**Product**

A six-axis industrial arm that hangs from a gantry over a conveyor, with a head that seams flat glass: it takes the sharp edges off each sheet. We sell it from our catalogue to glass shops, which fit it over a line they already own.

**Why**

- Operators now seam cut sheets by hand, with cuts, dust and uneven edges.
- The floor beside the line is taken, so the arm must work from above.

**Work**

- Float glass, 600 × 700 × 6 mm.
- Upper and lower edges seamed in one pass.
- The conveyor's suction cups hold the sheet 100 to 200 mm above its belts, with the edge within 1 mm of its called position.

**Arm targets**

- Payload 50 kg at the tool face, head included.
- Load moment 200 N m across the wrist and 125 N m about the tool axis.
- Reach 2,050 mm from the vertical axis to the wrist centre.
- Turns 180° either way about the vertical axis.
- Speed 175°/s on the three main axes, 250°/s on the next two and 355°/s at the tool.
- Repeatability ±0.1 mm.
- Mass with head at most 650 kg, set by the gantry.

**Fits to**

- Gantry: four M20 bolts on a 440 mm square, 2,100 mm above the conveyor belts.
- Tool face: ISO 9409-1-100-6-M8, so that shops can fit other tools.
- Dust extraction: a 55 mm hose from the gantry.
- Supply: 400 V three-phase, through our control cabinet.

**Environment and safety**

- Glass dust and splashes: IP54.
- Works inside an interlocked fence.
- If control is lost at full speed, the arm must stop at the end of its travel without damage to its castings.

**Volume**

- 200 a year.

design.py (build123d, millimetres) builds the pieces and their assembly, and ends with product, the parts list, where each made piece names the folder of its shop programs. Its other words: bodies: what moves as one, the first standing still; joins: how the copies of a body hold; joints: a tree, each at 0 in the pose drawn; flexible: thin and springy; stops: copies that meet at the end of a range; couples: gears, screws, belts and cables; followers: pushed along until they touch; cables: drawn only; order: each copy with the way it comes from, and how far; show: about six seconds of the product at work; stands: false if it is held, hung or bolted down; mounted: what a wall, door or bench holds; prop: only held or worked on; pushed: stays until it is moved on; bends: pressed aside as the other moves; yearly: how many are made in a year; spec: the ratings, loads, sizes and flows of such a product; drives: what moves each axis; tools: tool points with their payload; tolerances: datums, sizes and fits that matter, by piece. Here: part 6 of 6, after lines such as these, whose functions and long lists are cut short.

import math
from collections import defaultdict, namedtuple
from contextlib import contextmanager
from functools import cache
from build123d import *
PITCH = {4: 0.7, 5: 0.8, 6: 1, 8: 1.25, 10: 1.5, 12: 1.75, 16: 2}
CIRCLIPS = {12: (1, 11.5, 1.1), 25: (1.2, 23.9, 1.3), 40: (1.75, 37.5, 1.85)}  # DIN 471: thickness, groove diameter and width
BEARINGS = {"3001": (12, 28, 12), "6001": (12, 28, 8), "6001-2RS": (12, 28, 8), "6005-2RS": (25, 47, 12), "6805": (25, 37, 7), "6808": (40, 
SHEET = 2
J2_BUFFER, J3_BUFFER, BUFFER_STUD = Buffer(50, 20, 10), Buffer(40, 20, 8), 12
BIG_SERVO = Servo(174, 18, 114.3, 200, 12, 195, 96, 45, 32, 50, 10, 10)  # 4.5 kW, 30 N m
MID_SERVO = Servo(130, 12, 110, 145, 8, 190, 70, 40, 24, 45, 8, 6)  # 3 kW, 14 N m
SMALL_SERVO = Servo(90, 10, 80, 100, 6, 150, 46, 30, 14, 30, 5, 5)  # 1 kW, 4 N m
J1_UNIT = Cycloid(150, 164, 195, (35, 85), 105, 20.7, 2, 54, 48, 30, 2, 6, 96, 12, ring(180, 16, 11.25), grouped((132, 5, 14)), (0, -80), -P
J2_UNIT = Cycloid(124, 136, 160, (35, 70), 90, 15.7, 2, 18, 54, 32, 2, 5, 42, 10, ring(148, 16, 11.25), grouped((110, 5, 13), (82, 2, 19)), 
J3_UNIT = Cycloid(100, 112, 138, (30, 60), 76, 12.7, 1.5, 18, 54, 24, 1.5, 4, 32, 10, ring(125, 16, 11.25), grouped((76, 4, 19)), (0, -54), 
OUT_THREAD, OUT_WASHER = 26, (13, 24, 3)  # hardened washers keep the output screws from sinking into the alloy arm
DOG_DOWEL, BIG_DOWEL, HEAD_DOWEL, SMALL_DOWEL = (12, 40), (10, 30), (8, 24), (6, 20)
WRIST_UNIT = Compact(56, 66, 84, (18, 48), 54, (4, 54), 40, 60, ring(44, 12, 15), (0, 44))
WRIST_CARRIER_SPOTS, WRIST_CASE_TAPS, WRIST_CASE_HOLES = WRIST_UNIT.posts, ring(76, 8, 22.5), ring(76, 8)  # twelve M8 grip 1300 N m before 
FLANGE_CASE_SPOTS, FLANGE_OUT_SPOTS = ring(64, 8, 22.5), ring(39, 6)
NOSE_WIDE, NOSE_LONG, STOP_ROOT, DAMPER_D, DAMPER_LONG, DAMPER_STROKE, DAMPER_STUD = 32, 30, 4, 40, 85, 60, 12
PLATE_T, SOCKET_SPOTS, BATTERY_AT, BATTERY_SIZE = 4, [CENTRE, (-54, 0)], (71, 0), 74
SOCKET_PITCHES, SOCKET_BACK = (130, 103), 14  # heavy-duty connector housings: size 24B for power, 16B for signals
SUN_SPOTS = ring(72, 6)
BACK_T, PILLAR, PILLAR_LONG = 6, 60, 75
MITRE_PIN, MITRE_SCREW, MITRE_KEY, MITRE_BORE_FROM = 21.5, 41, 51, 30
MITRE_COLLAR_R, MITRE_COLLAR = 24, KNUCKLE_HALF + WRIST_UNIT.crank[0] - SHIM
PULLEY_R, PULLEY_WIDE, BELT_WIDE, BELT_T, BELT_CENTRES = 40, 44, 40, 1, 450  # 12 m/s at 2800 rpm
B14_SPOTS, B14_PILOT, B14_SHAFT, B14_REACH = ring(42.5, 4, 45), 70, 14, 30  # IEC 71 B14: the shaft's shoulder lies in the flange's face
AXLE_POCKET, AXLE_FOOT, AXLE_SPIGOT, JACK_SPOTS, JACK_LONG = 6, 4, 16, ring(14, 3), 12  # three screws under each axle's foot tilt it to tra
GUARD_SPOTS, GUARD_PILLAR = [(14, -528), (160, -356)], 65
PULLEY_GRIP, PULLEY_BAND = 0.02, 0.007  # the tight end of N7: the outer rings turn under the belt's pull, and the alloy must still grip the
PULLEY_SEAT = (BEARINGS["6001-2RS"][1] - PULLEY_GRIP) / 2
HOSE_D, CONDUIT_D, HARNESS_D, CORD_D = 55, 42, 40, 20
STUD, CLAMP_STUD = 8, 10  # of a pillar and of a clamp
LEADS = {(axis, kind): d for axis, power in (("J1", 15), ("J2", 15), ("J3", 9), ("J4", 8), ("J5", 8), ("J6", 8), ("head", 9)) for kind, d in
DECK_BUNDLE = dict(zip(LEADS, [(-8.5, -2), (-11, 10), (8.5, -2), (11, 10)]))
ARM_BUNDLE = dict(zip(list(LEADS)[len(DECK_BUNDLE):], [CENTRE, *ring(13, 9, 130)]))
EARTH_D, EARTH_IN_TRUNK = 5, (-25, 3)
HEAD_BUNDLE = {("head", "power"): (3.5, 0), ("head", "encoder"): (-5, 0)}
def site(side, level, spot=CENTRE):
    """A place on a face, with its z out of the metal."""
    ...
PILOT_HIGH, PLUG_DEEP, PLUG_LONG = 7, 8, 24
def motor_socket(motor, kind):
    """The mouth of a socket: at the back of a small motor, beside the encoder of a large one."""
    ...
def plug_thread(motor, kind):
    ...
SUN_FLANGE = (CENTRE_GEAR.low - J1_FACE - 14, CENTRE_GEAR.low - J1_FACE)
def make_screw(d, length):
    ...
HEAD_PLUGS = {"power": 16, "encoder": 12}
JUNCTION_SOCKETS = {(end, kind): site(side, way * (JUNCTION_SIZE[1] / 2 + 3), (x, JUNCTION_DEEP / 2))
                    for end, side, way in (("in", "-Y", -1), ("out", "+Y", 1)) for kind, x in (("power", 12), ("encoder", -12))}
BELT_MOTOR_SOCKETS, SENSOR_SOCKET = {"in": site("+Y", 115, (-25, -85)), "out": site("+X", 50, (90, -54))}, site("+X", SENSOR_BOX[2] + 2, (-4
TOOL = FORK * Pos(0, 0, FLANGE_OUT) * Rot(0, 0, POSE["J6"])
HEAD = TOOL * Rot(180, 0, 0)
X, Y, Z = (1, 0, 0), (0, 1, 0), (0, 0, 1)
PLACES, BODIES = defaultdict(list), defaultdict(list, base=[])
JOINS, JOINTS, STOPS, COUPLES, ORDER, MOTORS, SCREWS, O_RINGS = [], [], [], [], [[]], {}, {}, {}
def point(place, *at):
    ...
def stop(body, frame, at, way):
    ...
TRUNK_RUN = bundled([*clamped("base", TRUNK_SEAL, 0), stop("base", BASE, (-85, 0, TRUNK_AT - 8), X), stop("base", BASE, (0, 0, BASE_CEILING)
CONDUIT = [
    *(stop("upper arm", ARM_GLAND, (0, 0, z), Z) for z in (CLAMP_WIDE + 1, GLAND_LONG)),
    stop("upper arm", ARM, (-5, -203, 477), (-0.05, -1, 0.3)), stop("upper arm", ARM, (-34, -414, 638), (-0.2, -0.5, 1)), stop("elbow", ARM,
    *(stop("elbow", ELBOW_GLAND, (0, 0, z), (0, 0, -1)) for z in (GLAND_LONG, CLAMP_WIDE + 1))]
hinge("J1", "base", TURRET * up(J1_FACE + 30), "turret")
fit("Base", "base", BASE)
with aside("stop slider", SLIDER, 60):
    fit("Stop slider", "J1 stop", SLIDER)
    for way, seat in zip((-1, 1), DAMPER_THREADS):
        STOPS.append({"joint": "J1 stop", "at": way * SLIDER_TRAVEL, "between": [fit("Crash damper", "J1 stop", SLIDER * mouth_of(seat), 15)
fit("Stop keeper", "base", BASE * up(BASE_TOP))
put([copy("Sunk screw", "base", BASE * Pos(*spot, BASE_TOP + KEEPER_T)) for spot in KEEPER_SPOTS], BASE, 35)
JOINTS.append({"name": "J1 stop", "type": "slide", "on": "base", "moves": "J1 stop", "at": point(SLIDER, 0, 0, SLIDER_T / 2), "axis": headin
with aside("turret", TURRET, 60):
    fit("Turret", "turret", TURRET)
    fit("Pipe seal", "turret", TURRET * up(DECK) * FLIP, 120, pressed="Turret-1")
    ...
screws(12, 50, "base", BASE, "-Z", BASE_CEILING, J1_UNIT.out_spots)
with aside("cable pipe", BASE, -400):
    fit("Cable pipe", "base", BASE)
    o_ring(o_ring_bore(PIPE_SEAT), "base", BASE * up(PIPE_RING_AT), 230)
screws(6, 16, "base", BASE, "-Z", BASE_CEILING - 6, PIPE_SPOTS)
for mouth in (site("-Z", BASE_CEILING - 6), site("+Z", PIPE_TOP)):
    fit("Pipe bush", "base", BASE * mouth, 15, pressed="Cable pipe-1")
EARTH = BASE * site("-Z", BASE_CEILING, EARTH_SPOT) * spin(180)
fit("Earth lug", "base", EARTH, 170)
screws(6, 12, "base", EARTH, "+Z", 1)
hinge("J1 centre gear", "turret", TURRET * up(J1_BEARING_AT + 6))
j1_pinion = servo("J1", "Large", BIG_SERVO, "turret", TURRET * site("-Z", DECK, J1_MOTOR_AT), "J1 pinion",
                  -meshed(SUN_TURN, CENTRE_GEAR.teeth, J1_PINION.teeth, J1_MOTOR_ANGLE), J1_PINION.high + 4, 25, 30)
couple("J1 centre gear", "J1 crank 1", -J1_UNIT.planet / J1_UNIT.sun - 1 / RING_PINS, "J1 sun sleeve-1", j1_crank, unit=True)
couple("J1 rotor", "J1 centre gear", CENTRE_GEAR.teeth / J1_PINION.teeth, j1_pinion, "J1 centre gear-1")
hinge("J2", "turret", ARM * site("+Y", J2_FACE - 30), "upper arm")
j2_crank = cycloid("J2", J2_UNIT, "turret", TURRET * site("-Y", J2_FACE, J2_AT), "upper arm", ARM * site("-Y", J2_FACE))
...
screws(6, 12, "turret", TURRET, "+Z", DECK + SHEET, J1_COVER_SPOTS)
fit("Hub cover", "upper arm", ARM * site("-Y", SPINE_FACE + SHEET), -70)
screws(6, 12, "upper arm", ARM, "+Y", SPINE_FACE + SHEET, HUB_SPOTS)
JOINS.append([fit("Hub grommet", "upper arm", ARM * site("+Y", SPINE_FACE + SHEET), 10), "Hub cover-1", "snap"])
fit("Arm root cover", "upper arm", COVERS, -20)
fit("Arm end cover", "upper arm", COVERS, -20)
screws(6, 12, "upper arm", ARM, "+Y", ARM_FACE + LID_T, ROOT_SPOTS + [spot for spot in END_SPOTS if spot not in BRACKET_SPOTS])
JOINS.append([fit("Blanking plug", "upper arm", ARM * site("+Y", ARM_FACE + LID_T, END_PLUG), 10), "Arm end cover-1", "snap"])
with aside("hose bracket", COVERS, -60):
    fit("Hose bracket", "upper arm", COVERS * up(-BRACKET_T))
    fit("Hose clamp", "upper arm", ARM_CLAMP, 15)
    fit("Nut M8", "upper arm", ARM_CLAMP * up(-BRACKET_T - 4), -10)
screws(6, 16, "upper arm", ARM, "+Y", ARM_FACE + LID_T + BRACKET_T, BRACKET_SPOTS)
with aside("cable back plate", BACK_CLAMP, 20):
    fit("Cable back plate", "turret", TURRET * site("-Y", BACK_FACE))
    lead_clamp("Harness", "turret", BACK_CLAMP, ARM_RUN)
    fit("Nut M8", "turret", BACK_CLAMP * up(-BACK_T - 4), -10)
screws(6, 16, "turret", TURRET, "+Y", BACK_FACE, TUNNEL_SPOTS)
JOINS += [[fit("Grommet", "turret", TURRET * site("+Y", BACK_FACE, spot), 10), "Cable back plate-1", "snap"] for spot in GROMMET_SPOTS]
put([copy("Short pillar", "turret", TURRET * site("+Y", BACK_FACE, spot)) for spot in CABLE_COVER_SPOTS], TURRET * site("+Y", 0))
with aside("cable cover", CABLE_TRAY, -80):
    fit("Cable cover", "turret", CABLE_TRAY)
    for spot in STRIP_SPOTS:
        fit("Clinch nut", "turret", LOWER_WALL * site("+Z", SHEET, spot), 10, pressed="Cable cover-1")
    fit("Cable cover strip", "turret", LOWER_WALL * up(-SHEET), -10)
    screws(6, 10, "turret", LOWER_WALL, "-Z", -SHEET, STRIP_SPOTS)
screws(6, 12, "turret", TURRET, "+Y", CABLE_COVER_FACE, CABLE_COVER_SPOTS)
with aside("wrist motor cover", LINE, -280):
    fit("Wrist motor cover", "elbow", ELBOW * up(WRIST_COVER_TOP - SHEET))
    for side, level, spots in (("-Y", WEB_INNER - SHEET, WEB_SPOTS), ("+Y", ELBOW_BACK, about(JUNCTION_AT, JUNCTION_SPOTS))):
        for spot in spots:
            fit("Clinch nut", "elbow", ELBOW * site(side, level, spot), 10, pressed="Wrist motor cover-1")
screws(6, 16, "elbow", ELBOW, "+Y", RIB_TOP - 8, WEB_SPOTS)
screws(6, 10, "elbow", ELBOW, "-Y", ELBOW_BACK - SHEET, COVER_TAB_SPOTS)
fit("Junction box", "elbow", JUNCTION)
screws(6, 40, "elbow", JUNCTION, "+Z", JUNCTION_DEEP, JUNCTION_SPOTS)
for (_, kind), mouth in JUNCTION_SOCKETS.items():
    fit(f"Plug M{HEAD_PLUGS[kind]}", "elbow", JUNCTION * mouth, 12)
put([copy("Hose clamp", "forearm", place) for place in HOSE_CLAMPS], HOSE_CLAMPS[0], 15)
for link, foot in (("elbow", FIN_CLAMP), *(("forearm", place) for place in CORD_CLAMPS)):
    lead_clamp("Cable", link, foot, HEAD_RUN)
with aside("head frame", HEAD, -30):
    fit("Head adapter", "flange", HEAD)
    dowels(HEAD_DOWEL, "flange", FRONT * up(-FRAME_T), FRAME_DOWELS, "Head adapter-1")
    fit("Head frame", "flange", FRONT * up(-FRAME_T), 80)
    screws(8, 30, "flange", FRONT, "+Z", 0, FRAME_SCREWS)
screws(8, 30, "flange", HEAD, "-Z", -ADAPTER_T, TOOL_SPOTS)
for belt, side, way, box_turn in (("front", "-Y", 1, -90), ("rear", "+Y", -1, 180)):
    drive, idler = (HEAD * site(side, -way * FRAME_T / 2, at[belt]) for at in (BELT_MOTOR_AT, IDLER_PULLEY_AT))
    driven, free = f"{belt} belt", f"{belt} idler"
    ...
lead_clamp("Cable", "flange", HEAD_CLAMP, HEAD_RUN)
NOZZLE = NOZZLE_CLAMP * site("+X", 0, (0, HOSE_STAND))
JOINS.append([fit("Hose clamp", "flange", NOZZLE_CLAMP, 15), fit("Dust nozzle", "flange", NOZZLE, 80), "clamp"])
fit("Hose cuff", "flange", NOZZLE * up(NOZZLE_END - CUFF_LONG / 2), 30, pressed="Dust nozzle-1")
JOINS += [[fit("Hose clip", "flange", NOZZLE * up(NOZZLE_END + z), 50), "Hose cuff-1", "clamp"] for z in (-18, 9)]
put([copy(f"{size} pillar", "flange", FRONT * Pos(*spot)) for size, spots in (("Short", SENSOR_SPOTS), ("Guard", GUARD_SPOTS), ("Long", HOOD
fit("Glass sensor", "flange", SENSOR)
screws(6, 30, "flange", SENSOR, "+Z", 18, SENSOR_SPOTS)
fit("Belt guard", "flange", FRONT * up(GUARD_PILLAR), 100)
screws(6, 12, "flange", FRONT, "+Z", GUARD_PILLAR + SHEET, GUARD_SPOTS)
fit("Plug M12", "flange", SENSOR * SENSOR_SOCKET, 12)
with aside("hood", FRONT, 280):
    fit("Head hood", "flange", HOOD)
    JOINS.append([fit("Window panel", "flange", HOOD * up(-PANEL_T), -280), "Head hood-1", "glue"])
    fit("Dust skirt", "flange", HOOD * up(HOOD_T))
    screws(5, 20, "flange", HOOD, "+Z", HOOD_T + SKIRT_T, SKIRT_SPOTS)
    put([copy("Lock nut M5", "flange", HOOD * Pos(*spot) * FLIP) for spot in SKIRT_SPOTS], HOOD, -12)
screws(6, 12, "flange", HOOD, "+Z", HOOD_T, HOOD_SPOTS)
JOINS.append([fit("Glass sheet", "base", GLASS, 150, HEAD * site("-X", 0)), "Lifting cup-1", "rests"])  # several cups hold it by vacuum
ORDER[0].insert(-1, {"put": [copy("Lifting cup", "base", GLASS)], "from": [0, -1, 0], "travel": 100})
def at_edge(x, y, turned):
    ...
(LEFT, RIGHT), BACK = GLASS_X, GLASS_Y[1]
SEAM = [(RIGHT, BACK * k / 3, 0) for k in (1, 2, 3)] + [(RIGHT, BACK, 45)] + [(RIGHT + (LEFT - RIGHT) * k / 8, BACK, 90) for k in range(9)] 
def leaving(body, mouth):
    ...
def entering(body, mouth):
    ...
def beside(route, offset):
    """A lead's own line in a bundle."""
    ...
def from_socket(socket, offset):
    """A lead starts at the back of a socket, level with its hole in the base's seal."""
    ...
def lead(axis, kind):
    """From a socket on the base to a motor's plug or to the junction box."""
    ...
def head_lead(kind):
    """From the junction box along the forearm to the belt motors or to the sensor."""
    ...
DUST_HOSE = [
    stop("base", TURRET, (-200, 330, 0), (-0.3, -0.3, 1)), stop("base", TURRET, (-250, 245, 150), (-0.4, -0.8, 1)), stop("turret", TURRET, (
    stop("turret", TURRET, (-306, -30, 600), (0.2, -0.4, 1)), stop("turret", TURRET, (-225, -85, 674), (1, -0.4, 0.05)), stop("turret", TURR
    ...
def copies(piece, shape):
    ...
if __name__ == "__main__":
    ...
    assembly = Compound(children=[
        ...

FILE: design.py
        *copies("Screw M5x20", make_screw(5, 20)),  # Screw M5x20
        *copies("Screw M5x40", make_screw(5, 40)),  # Screw M5x40
        *copies("Screw M6x10", make_screw(6, 10)),  # Screw M6x10
        *copies("Screw M6x12", make_screw(6, 12)),  # Screw M6x12
        *copies("Screw M6x16", make_screw(6, 16)),  # Screw M6x16
        *copies("Screw M6x20", make_screw(6, 20)),  # Screw M6x20
        *copies("Screw M6x25", make_screw(6, 25)),  # Screw M6x25
        *copies("Screw M6x30", make_screw(6, 30)),  # Screw M6x30
        *copies("Screw M6x40", make_screw(6, 40)),  # Screw M6x40
        *copies("Screw M6x50", make_screw(6, 50)),  # Screw M6x50
        *copies("Screw M6x80", make_screw(6, 80)),  # Screw M6x80
        *copies("Screw M8x16", make_screw(8, 16)),  # Screw M8x16
        *copies("Screw M8x25", make_screw(8, 25)),  # Screw M8x25
        *copies("Screw M8x30", make_screw(8, 30)),  # Screw M8x30
        *copies("Screw M8x60", make_screw(8, 60)),  # Screw M8x60
        *copies("Screw M10x25", make_screw(10, 25)),  # Screw M10x25
        *copies("Screw M10x50", make_screw(10, 50)),  # Screw M10x50
        *copies("Screw M10x55", make_screw(10, 55)),  # Screw M10x55
        *copies("Screw M10x60", make_screw(10, 60)),  # Screw M10x60
        *copies("Screw M12x30", make_screw(12, 30)),  # Screw M12x30
        *copies("Screw M12x35", make_screw(12, 35)),  # Screw M12x35
        *copies("Screw M12x45", make_screw(12, 45)),  # Screw M12x45
        *copies("Screw M12x50", make_screw(12, 50)),  # Screw M12x50
        *copies("Screw M12x70", make_screw(12, 70)),  # Screw M12x70
    ])


# ================================================================ product
YELLOW, DARK = "#f2cd13 paint", "#26272b paint"
IRON, CAST_ALLOY = "ductile iron", "aluminium A356"  # the foundry ages the alloy castings to T6 before they are machined
ALLOY, SHEET_ALLOY = "aluminium 6061-T6", "aluminium 5052-H32"
SHEET_STEEL, GEAR_STEEL, SHAFT_STEEL, PLAIN_STEEL = "steel DC01", "case-hardening steel 16MnCr5", "alloy steel 42CrMo4", "steel C45"


def made(material, finish, *names):
    return {name: {"folder": name.lower().replace(" ", "_"), "material": material, "finish": finish} for name in names}


def bought(name, material, finish, grams, *threads):
    return {"bought": name, "material": material, "finish": finish, "grams": grams, **({"threads": list(threads)} if threads else {})}


def thread(d, start, end, place=Location(), male=False, pitch=None):
    return {"male": male, "d": d, "pitch": pitch or PITCH[d], "from": point(place, 0, 0, start), "to": point(place, 0, 0, end)}


def socket_thread(d, mouth):
    return thread(d, 0, -PLUG_DEEP - 1, mouth, pitch=1)


def taps(d, start, end, spots):
    return [thread(d, start, end, Pos(*spot)) for spot in spots]


def servo_pieces(size, motor, rating, brake, kilograms):
    name, grams = f"AC servomotor {rating}, 400 V, with 90 V spring brake of {brake} N m and absolute encoder", 1000 * kilograms
    socket = {kind: socket_thread(plug_thread(motor, kind), motor_socket(motor, kind)) for kind in ("power", "encoder")}
    return {f"{size} servo case": bought(name, "aluminium", "black paint", 0.2 * grams, socket["power"]),
            f"{size} servo stator": bought(name, "electrical steel and copper", "copper", 0.42 * grams),
            f"{size} servo rotor": bought(name, "steel", "steel", 0.25 * grams, thread(motor.end_screw, motor.reach, motor.reach - 2.6 * motor.end_screw)),
            f"{size} servo brake": bought(name, "steel", "blackened steel", 0.12 * grams),
            f"{size} servo encoder cap": bought(name, "PBT-GF30", "#c0281e plastic", 0.008 * grams, socket["encoder"]),
            f"{size} servo encoder board": bought(name, "FR4", "green plastic", 0.001 * grams)}


def cycloid_pieces(axis, unit, name, kilograms):
    grams = 1000 * kilograms
    return {f"{axis} reducer case": bought(name, "steel", "blackened steel", 0.3 * grams),
            f"{axis} reducer carrier": bought(name, "steel", "ground steel", 0.42 * grams, *taps(12, 0, OUT_THREAD, unit.out_spots)),
            f"{axis} reducer seal": bought(name, "rubber FKM", "brown rubber", 0.002 * grams),
            f"{axis} reducer main bearing": bought(name, "bearing steel", "ground steel", 0.015 * grams),
            f"{axis} reducer crank": bought(name, "steel", "steel", 0.036 * grams),
            f"{axis} reducer disc": bought(name, "steel", "ground steel", 0.07 * grams)}


def compact_pieces(size, name, kilograms, case_taps=(), carrier_taps=()):
    return {f"{size} reducer case": bought(name, "steel", "blackened steel", 445 * kilograms, *case_taps),
            f"{size} reducer carrier": bought(name, "steel", "blackened steel", 300 * kilograms, *carrier_taps),
            f"{size} reducer main bearing": bought(name, "bearing steel", "ground steel", 19 * kilograms),
            f"{size} reducer seal": bought(name, "rubber FKM", "brown rubber", 2 * kilograms),
            f"{size} reducer disc": bought(name, "steel", "ground steel", 80 * kilograms),
            f"{size} reducer crank": bought(name, "steel", "ground steel", 55 * kilograms)}


def bearing_pieces(size, kind=None):
    d, outer, width = BEARINGS[size]
    grams = 0.0042 * (outer ** 2 - d ** 2) * width
    return {f"Bearing {size} {side} ring": bought(kind.format(f"{d} x {outer} x {width}"), "bearing steel", "ground steel", round(share * grams)) if kind else {"bought": f"BEARING {size}"}
            for side, share in (("inner", 0.35), ("outer", 0.65))}


def axis_drive(axis, rated, peak, speed, **more):
    return {"joint": axis, "by": MOTORS[axis]["by"], "rated": rated, "peak": peak, "speed": speed, **more}


BELT_MOTOR = "ribbed three-phase belt motor, frame 71, 550 W, 2800 rpm, 400 V, with PTC thermistor and plug-in terminal box"
TENSIONER = "sprung rotary belt tensioner, arm 80, 6 N m, 40 degrees between its stops, with ball-bearing roller 40"
J1_REDUCER = "hollow cycloidal reducer, size 200, 36.6:1, 1960 N m"
product = {
    "name": "Ceiling-hung six-axis arm with a glass seaming head",
    "yearly": 200,
    "pieces": {
        **made(IRON, DARK, "Base"),
        **made(IRON, YELLOW, "Turret", "Wrist housing"),
        **made(CAST_ALLOY, YELLOW, "Upper arm", "Elbow housing", "Forearm", "Wrist fork"),
        **made(SHEET_STEEL, YELLOW, "J1 motor cover", "Cable cover", "Cable cover strip", "Hub cover", "Arm root cover", "Arm end cover", "Wrist motor cover", "Wrist side cover"),
        **made(SHEET_STEEL, DARK, "Connector plate", "Base lid"),
        **made("structural steel S355", "blackened steel", "Stop keeper"),
        **made("rubber NBR", "black rubber", "Base gasket", "Connector gasket"),
        **made("mild steel S235", YELLOW, "Cable back plate"),
        **made("structural steel S355", DARK, "Hose bracket", "Conduit bracket"),
        **made(GEAR_STEEL, "steel", "J1 centre gear", "J1 pinion", "J2 input gear", "J3 input gear", "J4 pinion", "J5 pinion", "J6 pinion", "J4 drive tube", "J5 wheel", "J6 wheel", "Cross shaft", "Idler gear"),
        **made(SHAFT_STEEL, "steel", "J5 drive tube", "J5 rear end", "J5 front end", "Idler pin", "J5 input shaft", "J6 input shaft"),
        **made(PLAIN_STEEL, "ground steel", "J6 drive shaft", "Neck sleeve", "Cross sleeve"),
        **made(PLAIN_STEEL, "blackened steel", "Cable pipe", "Neck cartridge", "Cross cartridge", "Idler axle"),
        **made(SHAFT_STEEL, "blackened steel", "Tool flange", "Stop slider", "Stop dog"),
        **made(ALLOY, YELLOW, "J5 cap"),
        **made(ALLOY, DARK, "J4 adapter"),
        **made(ALLOY, "aluminium", "Head adapter", "Head frame", "Drive pulley", "Idler pulley", "Dust nozzle"),
        **made(SHEET_ALLOY, "aluminium", "Head hood", "Belt guard"),
        **made("acrylic", "#f2cd13 plastic", "Window panel"),
        **made("acetal (POM)", "black plastic", "Dust skirt"),
        **made("PETG", "black plastic", "Front dust cup", "Rear dust cup"),
        **servo_pieces("Large", BIG_SERVO, "4.5 kW, 30 N m at 19 A, 68 N m at 43 A, briefly up to 4000 rpm", 40, 23),
        **servo_pieces("Medium", MID_SERVO, "3 kW, 14 N m at 9 A, 29 N m at 18 A, briefly up to 4000 rpm", 18, 13),
        **servo_pieces("Small", SMALL_SERVO, "1 kW, 4 N m at 3.6 A, 7.7 N m at 7 A, briefly up to 5500 rpm", 4, 4.5),
        **cycloid_pieces("J1", J1_UNIT, J1_REDUCER, 56),
        "J1 sun sleeve": bought(J1_REDUCER, "steel", "steel", 2400, *taps(8, SUN_FLANGE[1], SUN_FLANGE[0], SUN_SPOTS)),
        **cycloid_pieces("J2", J2_UNIT, "cycloidal reducer, size 320, 121:1, 3136 N m", 40),
        **cycloid_pieces("J3", J3_UNIT, "cycloidal reducer, size 160, 121:1, 1568 N m", 23),
        **compact_pieces("Wrist", "sealed hollow cycloidal reducer, 60:1, 400 N m, with main bearings for a tilting moment of 1500 N m, 3000 peak", 6.4, case_taps=taps(6, WRIST_UNIT.flange[1], WRIST_UNIT.flange[0], WRIST_CASE_TAPS)),
        **compact_pieces("Flange", "sealed cycloidal reducer, 41:1, 170 N m, with main bearings for a tilting moment of 600 N m, 1200 peak", 4.6, carrier_taps=taps(6, 0, 14, FLANGE_OUT_SPOTS)),
        "Large mitre gear": bought("hardened and lapped mitre gear, module 2, 30 teeth, hub turned and keyed to order", "steel", "steel", 330, thread(5, 0, -11.5, site("-X", -MITRE_COLLAR_R, (0, MITRE_SCREW)))),
        "Small mitre gear": bought("hardened and lapped mitre gear, module 1.5, 20 teeth, bored and cross-drilled to order", "steel", "steel", 35),
        **bearing_pieces("6001"), **bearing_pieces("6805"),  # open, in the grease of the wrist and of the elbow's gearbox
        **bearing_pieces("3001", "double-row angular contact ball bearing 3001, {}, 6.2 kN"),
        **bearing_pieces("6001-2RS", "ball bearing 6001-2RS, {}, clearance C3, sealed and greased for life"),
        **bearing_pieces("6005-2RS", "ball bearing 6005-2RS, {}, sealed and greased for life"),
        **bearing_pieces("6808", "thin section bearing {}, radial, clearance C3, sealed on both sides"),
        **bearing_pieces("6819", J1_REDUCER),
        **bearing_pieces("6820", "thin section bearing {}, radial, clearance C3"),
        "Needle bearing": bought("drawn cup needle bearing HK1210, 12 x 16 x 10", "bearing steel", "steel", 4.6),
        "Thrust washer": bought("bronze thrust washer 12 x 22 x 2", "phosphor bronze", "bronze", 5),
        "Support ring": bought("ground bearing spacer ring, bore 25, 28.5 across and 2 thick", "spring steel", "steel", 2.3),
        "Setting washer": bought("hardened and ground setting washer, bore 12, 21 across and 2 thick, sold in steps of 0.05", "spring steel", "steel", 3.6),
        "Spacer sleeve": bought("ground bearing spacer, bore 12, 16 across and 8 long", "steel", "steel", 5.4),
        "Cup sleeve": bought("flanged compression limiter for M6, 9 across and 6 long", "steel", "zinc steel", 2),
        "Shim ring": bought("shim ring DIN 988 40 x 50 x 0.5", "spring steel", "steel", 2.8),
        "Pipe seal": bought("rotary shaft seal 80 x 100 x 10, type A, nbr", "rubber", "black rubber", 45),
        "Tube seal": bought("rotary shaft seal 28 x 37 x 6, type A, fkm", "rubber FKM", "brown rubber", 5),
        "Nose seal": bought("rotary shaft seal 40 x 62 x 7, type A, nbr", "rubber NBR", "black rubber", 18),
        "Knuckle seal": bought("rotary shaft seal 40 x 52 x 5, type A, nbr", "rubber NBR", "black rubber", 8),
        **{f"O-ring {d}": {"bought": f"ORING {d}x{cord}"} for d, cord in sorted(O_RINGS.items())},
        "Cover O-ring": bought("nitrile cord ring, 2.5 thick and 396 long", "rubber NBR", "black rubber", 2.4),
        **{f"Circlip {d}": {**bought(f"shaft circlip DIN 471 {d} x {size[0]}", "spring steel", "blackened steel", round(d * d / 300, 1)), "flexible": True} for d, size in CIRCLIPS.items()},
        "Key 4x28": bought("round-ended shaft key 4 x 4, 28 long", "steel C45", "bright steel", 3.4),
        "Key 8x20": bought("round-ended shaft key of low form 8 x 5, 20 long", "steel C45", "bright steel", 5.7),
        "Cross pin": bought("coiled spring pin ISO 8748 4 x 22", "spring steel", "blackened steel", 2),
        "Dowel": {"bought": "ISO2338 8x16"},
        "Dowel 12x40": bought("hardened dowel pin 12 m6 x 40, steel, ISO 8734", "steel", "ground steel", 35),
        **{f"Dowel {d}x{length}": {"bought": f"ISO2338 {d}x{length}"} for d, length in (BIG_DOWEL, HEAD_DOWEL, SMALL_DOWEL)},
        "Tracking screw": {"bought": f"ISO4026 M5x{JACK_LONG}"},
        "Sunk screw": {"bought": "ISO10642 M10x30", "finish": "blackened steel"},
        "Set screw": {"bought": "ISO4026 M5x8"},
        **{name: {"bought": f"ISO4762 M{d}x{length}", "finish": "blackened steel"} for name, (d, length) in SCREWS.items()},  # class 12.9; screws, set screws and studs go in with threadlocker
        "Grease plug": {"bought": "ISO4026 M6x6"},  # set in thread sealant, and taken out while grease is pumped in; the turret's only drains J1's gear room
        "Outlet plug": {"bought": "ISO4026 M12x12"},  # J1's, at the top of its grease room
        "Lock nut M5": {"bought": "ISO7040 M5"},
        "Nut M8": {"bought": "ISO4035 M8"},
        "Clinch nut": {"bought": "CLINCH M6"},
        "Washer 5x20": bought("large washer 5.3 x 20 x 1.5", "steel", "zinc steel", 3),
        "Washer 13x24": bought("hardened washer 13 x 24 x 3, 300 HV", "steel", "blackened steel", 7.5),
        "Washer 10x40": bought("large washer 10.5 x 40 x 4", "steel", "zinc steel", 36),
        **{f"{name} pillar": bought(f"hexagon standoff M6 x {length}, male-female, 10 across flats", "steel", "zinc steel", 0.65 * length, thread(6, 0, -STUD, male=True), thread(6, length, length - 14))
           for name, length in (("Short", PILLAR), ("Guard", GUARD_PILLAR), ("Long", PILLAR_LONG))},
        "Grease nipple": bought("short cone-head grease fitting M6", "steel", "zinc steel", 3, thread(6, 0, -5, male=True)),
        "Blanking plug": bought("rubber blanking plug for a 14 mm hole", "rubber NBR", "black rubber", 2),
        **{name: bought(f"open rubber cable grommet for a 52 mm hole in {sheet} mm sheet", "rubber NBR", "black rubber", 4) for name, sheet in (("Grommet", BACK_T), ("Hub grommet", SHEET))},
        **{name: bought(f"urethane buffer {size.d} x {size.high}, 95 Shore A, with M{size.stud} stud", "rubber", "black rubber", grams, thread(size.stud, 0, -BUFFER_STUD, male=True))
           for name, size, grams in (("Shoulder buffer", J2_BUFFER, 80), ("Stop buffer", J3_BUFFER, 50))},
        "Hose clamp": bought("hinged conduit clip 55 with M8 stud", "PA6", "black plastic", 60, thread(8, 0, -CLAMP_STUD, male=True)),
        "Harness clamp": bought("hinged conduit clip 40 with M8 stud", "PA6", "black plastic", 40, thread(8, 0, -CLAMP_STUD, male=True)),
        "Conduit gland": bought("split swivel gland with flange, for two-part corrugated robot conduit 42", "PA6", "black plastic", 70),

        **{f"{name} insert": bought(f"slit rubber clamp insert {d}, bored to order for {len(bundle)} leads", "rubber NBR", "black rubber", grams)
           for name, d, bundle, grams in (("Deck", HARNESS_D, DECK_BUNDLE, 23), ("Harness", HARNESS_D, ARM_BUNDLE, 23), ("Cable", CORD_D, HEAD_BUNDLE, 6))},
        "Trunk insert": bought("slit rubber cable transit seal for a bore of 63, bored to order for 15 leads", "rubber NBR", "black rubber", 62),
        "Pipe bush": bought("push-in cable protection bush for a pipe of bore 70", "PA6", "black plastic", 12),
        "Crash damper": bought("single-use crash damper 40 x 85 with M10 stud, 90 kN over 60 mm", "aluminium", "aluminium", 111, thread(10, 0, -DAMPER_STUD, male=True)),
        "Junction box": bought("sealed junction box with two keyed M16 and two keyed M12 sockets, 630 V 16 A", "aluminium", "black paint", 190,
                               *(socket_thread(HEAD_PLUGS[kind], mouth) for (_, kind), mouth in JUNCTION_SOCKETS.items())),
        "Hose cuff": bought("straight rubber hose sleeve 55 x 50", "rubber EPDM", "black rubber", 32),
        "Hose clip": bought("worm-drive hose clip DIN 3017, 50 to 70", "stainless steel 304", "steel", 22),
        "Cable clamp": bought("hinged conduit clip 20 with M8 stud", "PA6", "black plastic", 20, thread(8, 0, -CLAMP_STUD, male=True)),
        "Plug M40": bought("keyed motor plug M40, 3 + PE + 2 brake poles, 630 V 70 A", "zinc", "black plastic", 190, thread(40, 0, -PLUG_DEEP, male=True, pitch=1)),
        "Plug M23": bought("keyed motor plug M23, 3 + PE + 2 brake poles, 630 V 30 A", "zinc", "black plastic", 75, thread(23, 0, -PLUG_DEEP, male=True, pitch=1)),
        "Plug M16": bought("keyed motor plug M16, 3 + PE + 2 poles for brake or thermistor, 630 V 16 A", "zinc", "black plastic", 40, thread(16, 0, -PLUG_DEEP, male=True, pitch=1)),
        "Plug M12": bought("keyed signal plug M12, 8 poles", "zinc", "black plastic", 20, thread(12, 0, -PLUG_DEEP, male=True, pitch=1)),
        # 39 poles for 35 cores: the six phases of J1 and J2 on 70 A, the fifteen others on 16 A, twelve brake and two thermistor cores on 10 A
        "Base socket": bought("keyed heavy-duty panel connector, size 24B, with flange gasket, PE and six modules: three of 2 poles 70 A and two of 8 poles 16 A for 400 V, one of 17 poles 10 A for 160 V", "aluminium", "grey paint", 380),
        "Signal socket": bought("keyed heavy-duty panel connector, size 16B, with flange gasket, 72 poles 10 A and PE", "aluminium", "grey paint", 260),
        "Earth lug": bought("crimp cable lug for the protective earth, M6, 6 mm2", "copper", "nickel", 3),
        "Battery box": bought("panel battery holder 4 x D, 6 V, with flange gasket and resettable 0.5 A fuse", "ABS", "black plastic", 120),
        "Battery lid": bought("sealed contact lid of the panel battery holder", "ABS", "black plastic", 35),
        "Battery cell": bought("alkaline cell D, 1.5 V", "steel", "nickel", 140),
        "Belt motor housing": bought(BELT_MOTOR, "aluminium", "black paint", 5460, *taps(6, 0, -13, B14_SPOTS), *(socket_thread(HEAD_PLUGS["power"], mouth) for mouth in BELT_MOTOR_SOCKETS.values())),
        "Belt motor shaft": bought(BELT_MOTOR, "steel C45", "steel", 540, thread(5, B14_REACH, 17)),
        "Abrasive belt": bought("diamond abrasive belt 40 x 1168", "fabric", "dark green rubber", 50),
        "Tensioner body": bought(TENSIONER, "steel", "zinc steel", 170, thread(8, 0, 14)),
        "Tensioner arm": bought(TENSIONER, "steel", "zinc steel", 150),
        "Tensioner roller": bought(TENSIONER, "aluminium", "aluminium", 130),
        "Glass sheet": {**bought("float glass 600 x 700 x 6", "glass", "clear", 6300), "prop": True},
        "Lifting cup": {**bought("lifting suction cup 150 of the conveyor", "aluminium", "aluminium", 1500), "prop": True},
        "Glass sensor": bought("laser edge sensor 24 V 2 W", "ABS", "#e08a12 plastic", 150, socket_thread(HEAD_PLUGS["encoder"], SENSOR_SOCKET)),
    },
    "bodies": dict(BODIES),
    "joins": JOINS,
    "joints": JOINTS,
    "couples": COUPLES,
    "stops": STOPS,
    "followers": [{"joint": "J1 stop", "between": ["Stop slider-1", "Stop dog-1"], "pushed": True}],
    "drives": [
        axis_drive("J1", 1900, 4000, 175, brake=True),  # 30 N m x 124, limited by the reducer
        axis_drive("J2", 3080, 7000, 175, brake=True),  # 30 N m x 121 x 0.85
        axis_drive("J3", 1430, 3000, 175, brake=True),  # 14 N m x 121 x 0.85
        axis_drive("J4", 300, 600, 250, brake=True),  # 4 N m x 120 x 0.65
        axis_drive("J5", 300, 600, 250, brake=True, **{"with": "J4"}),
        axis_drive("J6", 170, 340, 355, brake=True, **{"with": "J5"}),  # 4 N m x 82, limited by the reducer; its motor turns with J4 as well
        axis_drive("front belt", 1.88, 4, 16800),
        axis_drive("rear belt", 1.88, 4, 16800),
    ],
    "tools": [{"on": "Tool flange-1", "at": point(TOOL), "payload_kg": 50}],
    # Supply rails, all from the controller's cabinet, which also holds each rail's breaker or fuse and the two-channel stop circuit that opens the drives' contactors:
    #   400 V three-phase from the six-axis amplifier, by the power socket and one power lead a motor:
    #     J1 and J2 19 A (43 A peak, 6 mm2) and J3 9 A (18 A, 1.5 mm2) at 1.6 N m/A, 97 V per 1000 rpm; J4 to J6 3.6 A (7 A, 0.75 mm2) at 1.1 N m/A, 67 V per 1000 rpm
    #   90 V DC from the amplifier's six brake outputs, 0.4 A each, by two cores of the same leads
    #   5 V 0.3 A and serial data for each encoder, by the signal socket and one encoder lead a motor; 6 V from the four cells keeps the counts
    #   400 V 2.8 A from the belt inverter, by the junction box and the head's power lead, to the two belt motors in parallel; two more cores take their thermistors, in series, to its trip input
    #   24 V 0.1 A and an input for the glass sensor, by the junction box and the head's signal lead
    #   protective earth from the power socket to a lug and screw of its own in the base, and by a core of each power lead to that motor's frame
    "cables": [
        {"d": HOSE_D, "finish": "black rubber", "through": DUST_HOSE},
        *(lead(axis, kind) for axis, kind in LEADS),
        *(head_lead(kind) for kind in HEAD_PLUGS),
        {"d": 4, "finish": "red rubber", "through": [stop("base", BATTERY, (-BATTERY_SIZE / 2, -30, -42), (-1, 0, 0)), stop("base", PLATE, (-24, -30, -38), (-1, 0, 0)),
                                                     stop("base", PLATE, (SOCKET_SPOTS[1][0], -30, PLATE_T - SOCKET_BACK), Z)]},
        {"d": EARTH_D, "finish": "green rubber", "through": [from_socket(0, EARTH_IN_TRUNK), *beside(TRUNK_RUN[:2], EARTH_IN_TRUNK), stop("base", EARTH, (23, 0, 3.5), (-1, 0, 0))]},
        {"d": 9, "finish": "black rubber", "through": [leaving("flange", MOTORS["rear belt"]["out"]), stop("flange", HEAD, (165, 0, -250), (-0.5, 1, 0)), entering("flange", MOTORS["front belt"]["in"])]},
        {"d": CONDUIT_D, "finish": "black plastic", "through": CONDUIT},  # two-part corrugated conduit round the ten leads that cross J3
    ],
    "bends": [[f"Abrasive belt-{k}", other] for k in (1, 2) for other in ("Glass sheet-1", f"Tensioner roller-{k}", f"Tensioner arm-{k}")],
    "tolerances": {"Idler pulley": {"features": [{"at": [PULLEY_SEAT, 0, z], "size": [-PULLEY_BAND, PULLEY_BAND]} for z in (7, PULLEY_WIDE - 1)]}},
    "order": ORDER[0],
    "show": [
        *({"move": {**at_edge(*at), "front belt": 1100 * k, "rear belt": 1100 * k}, "seconds": 0.24, "steady": True} for k, at in enumerate(SEAM, 1)),
        *({"move": at_edge(LEFT - 60 * k, *SEAM[-1][1:]), "seconds": 0.15, "steady": True} for k in range(1, 5)),
        {"move": {"J2": 60, "J3": 45, "J4": 70, "J5": -25, "J6": 60}, "seconds": 1.4},
    ],
    "stands": False,
    "mounted": ["Base-1", "Lifting cup-1"],
    "spec": {"grams": 585000, "volts": 400, "watts": 2500, "ip": 54,  # 560 kg of arm, and an estimated 25 kg of head
             "mates": [["Tool flange-1", "PCD 100"]],
             "flows": [{"of": "air", "bar": 0.05, "in": point(NOZZLE, 0, 0, -58), "out": point(NOZZLE, 0, 0, 48), "bore": 45}]},
}
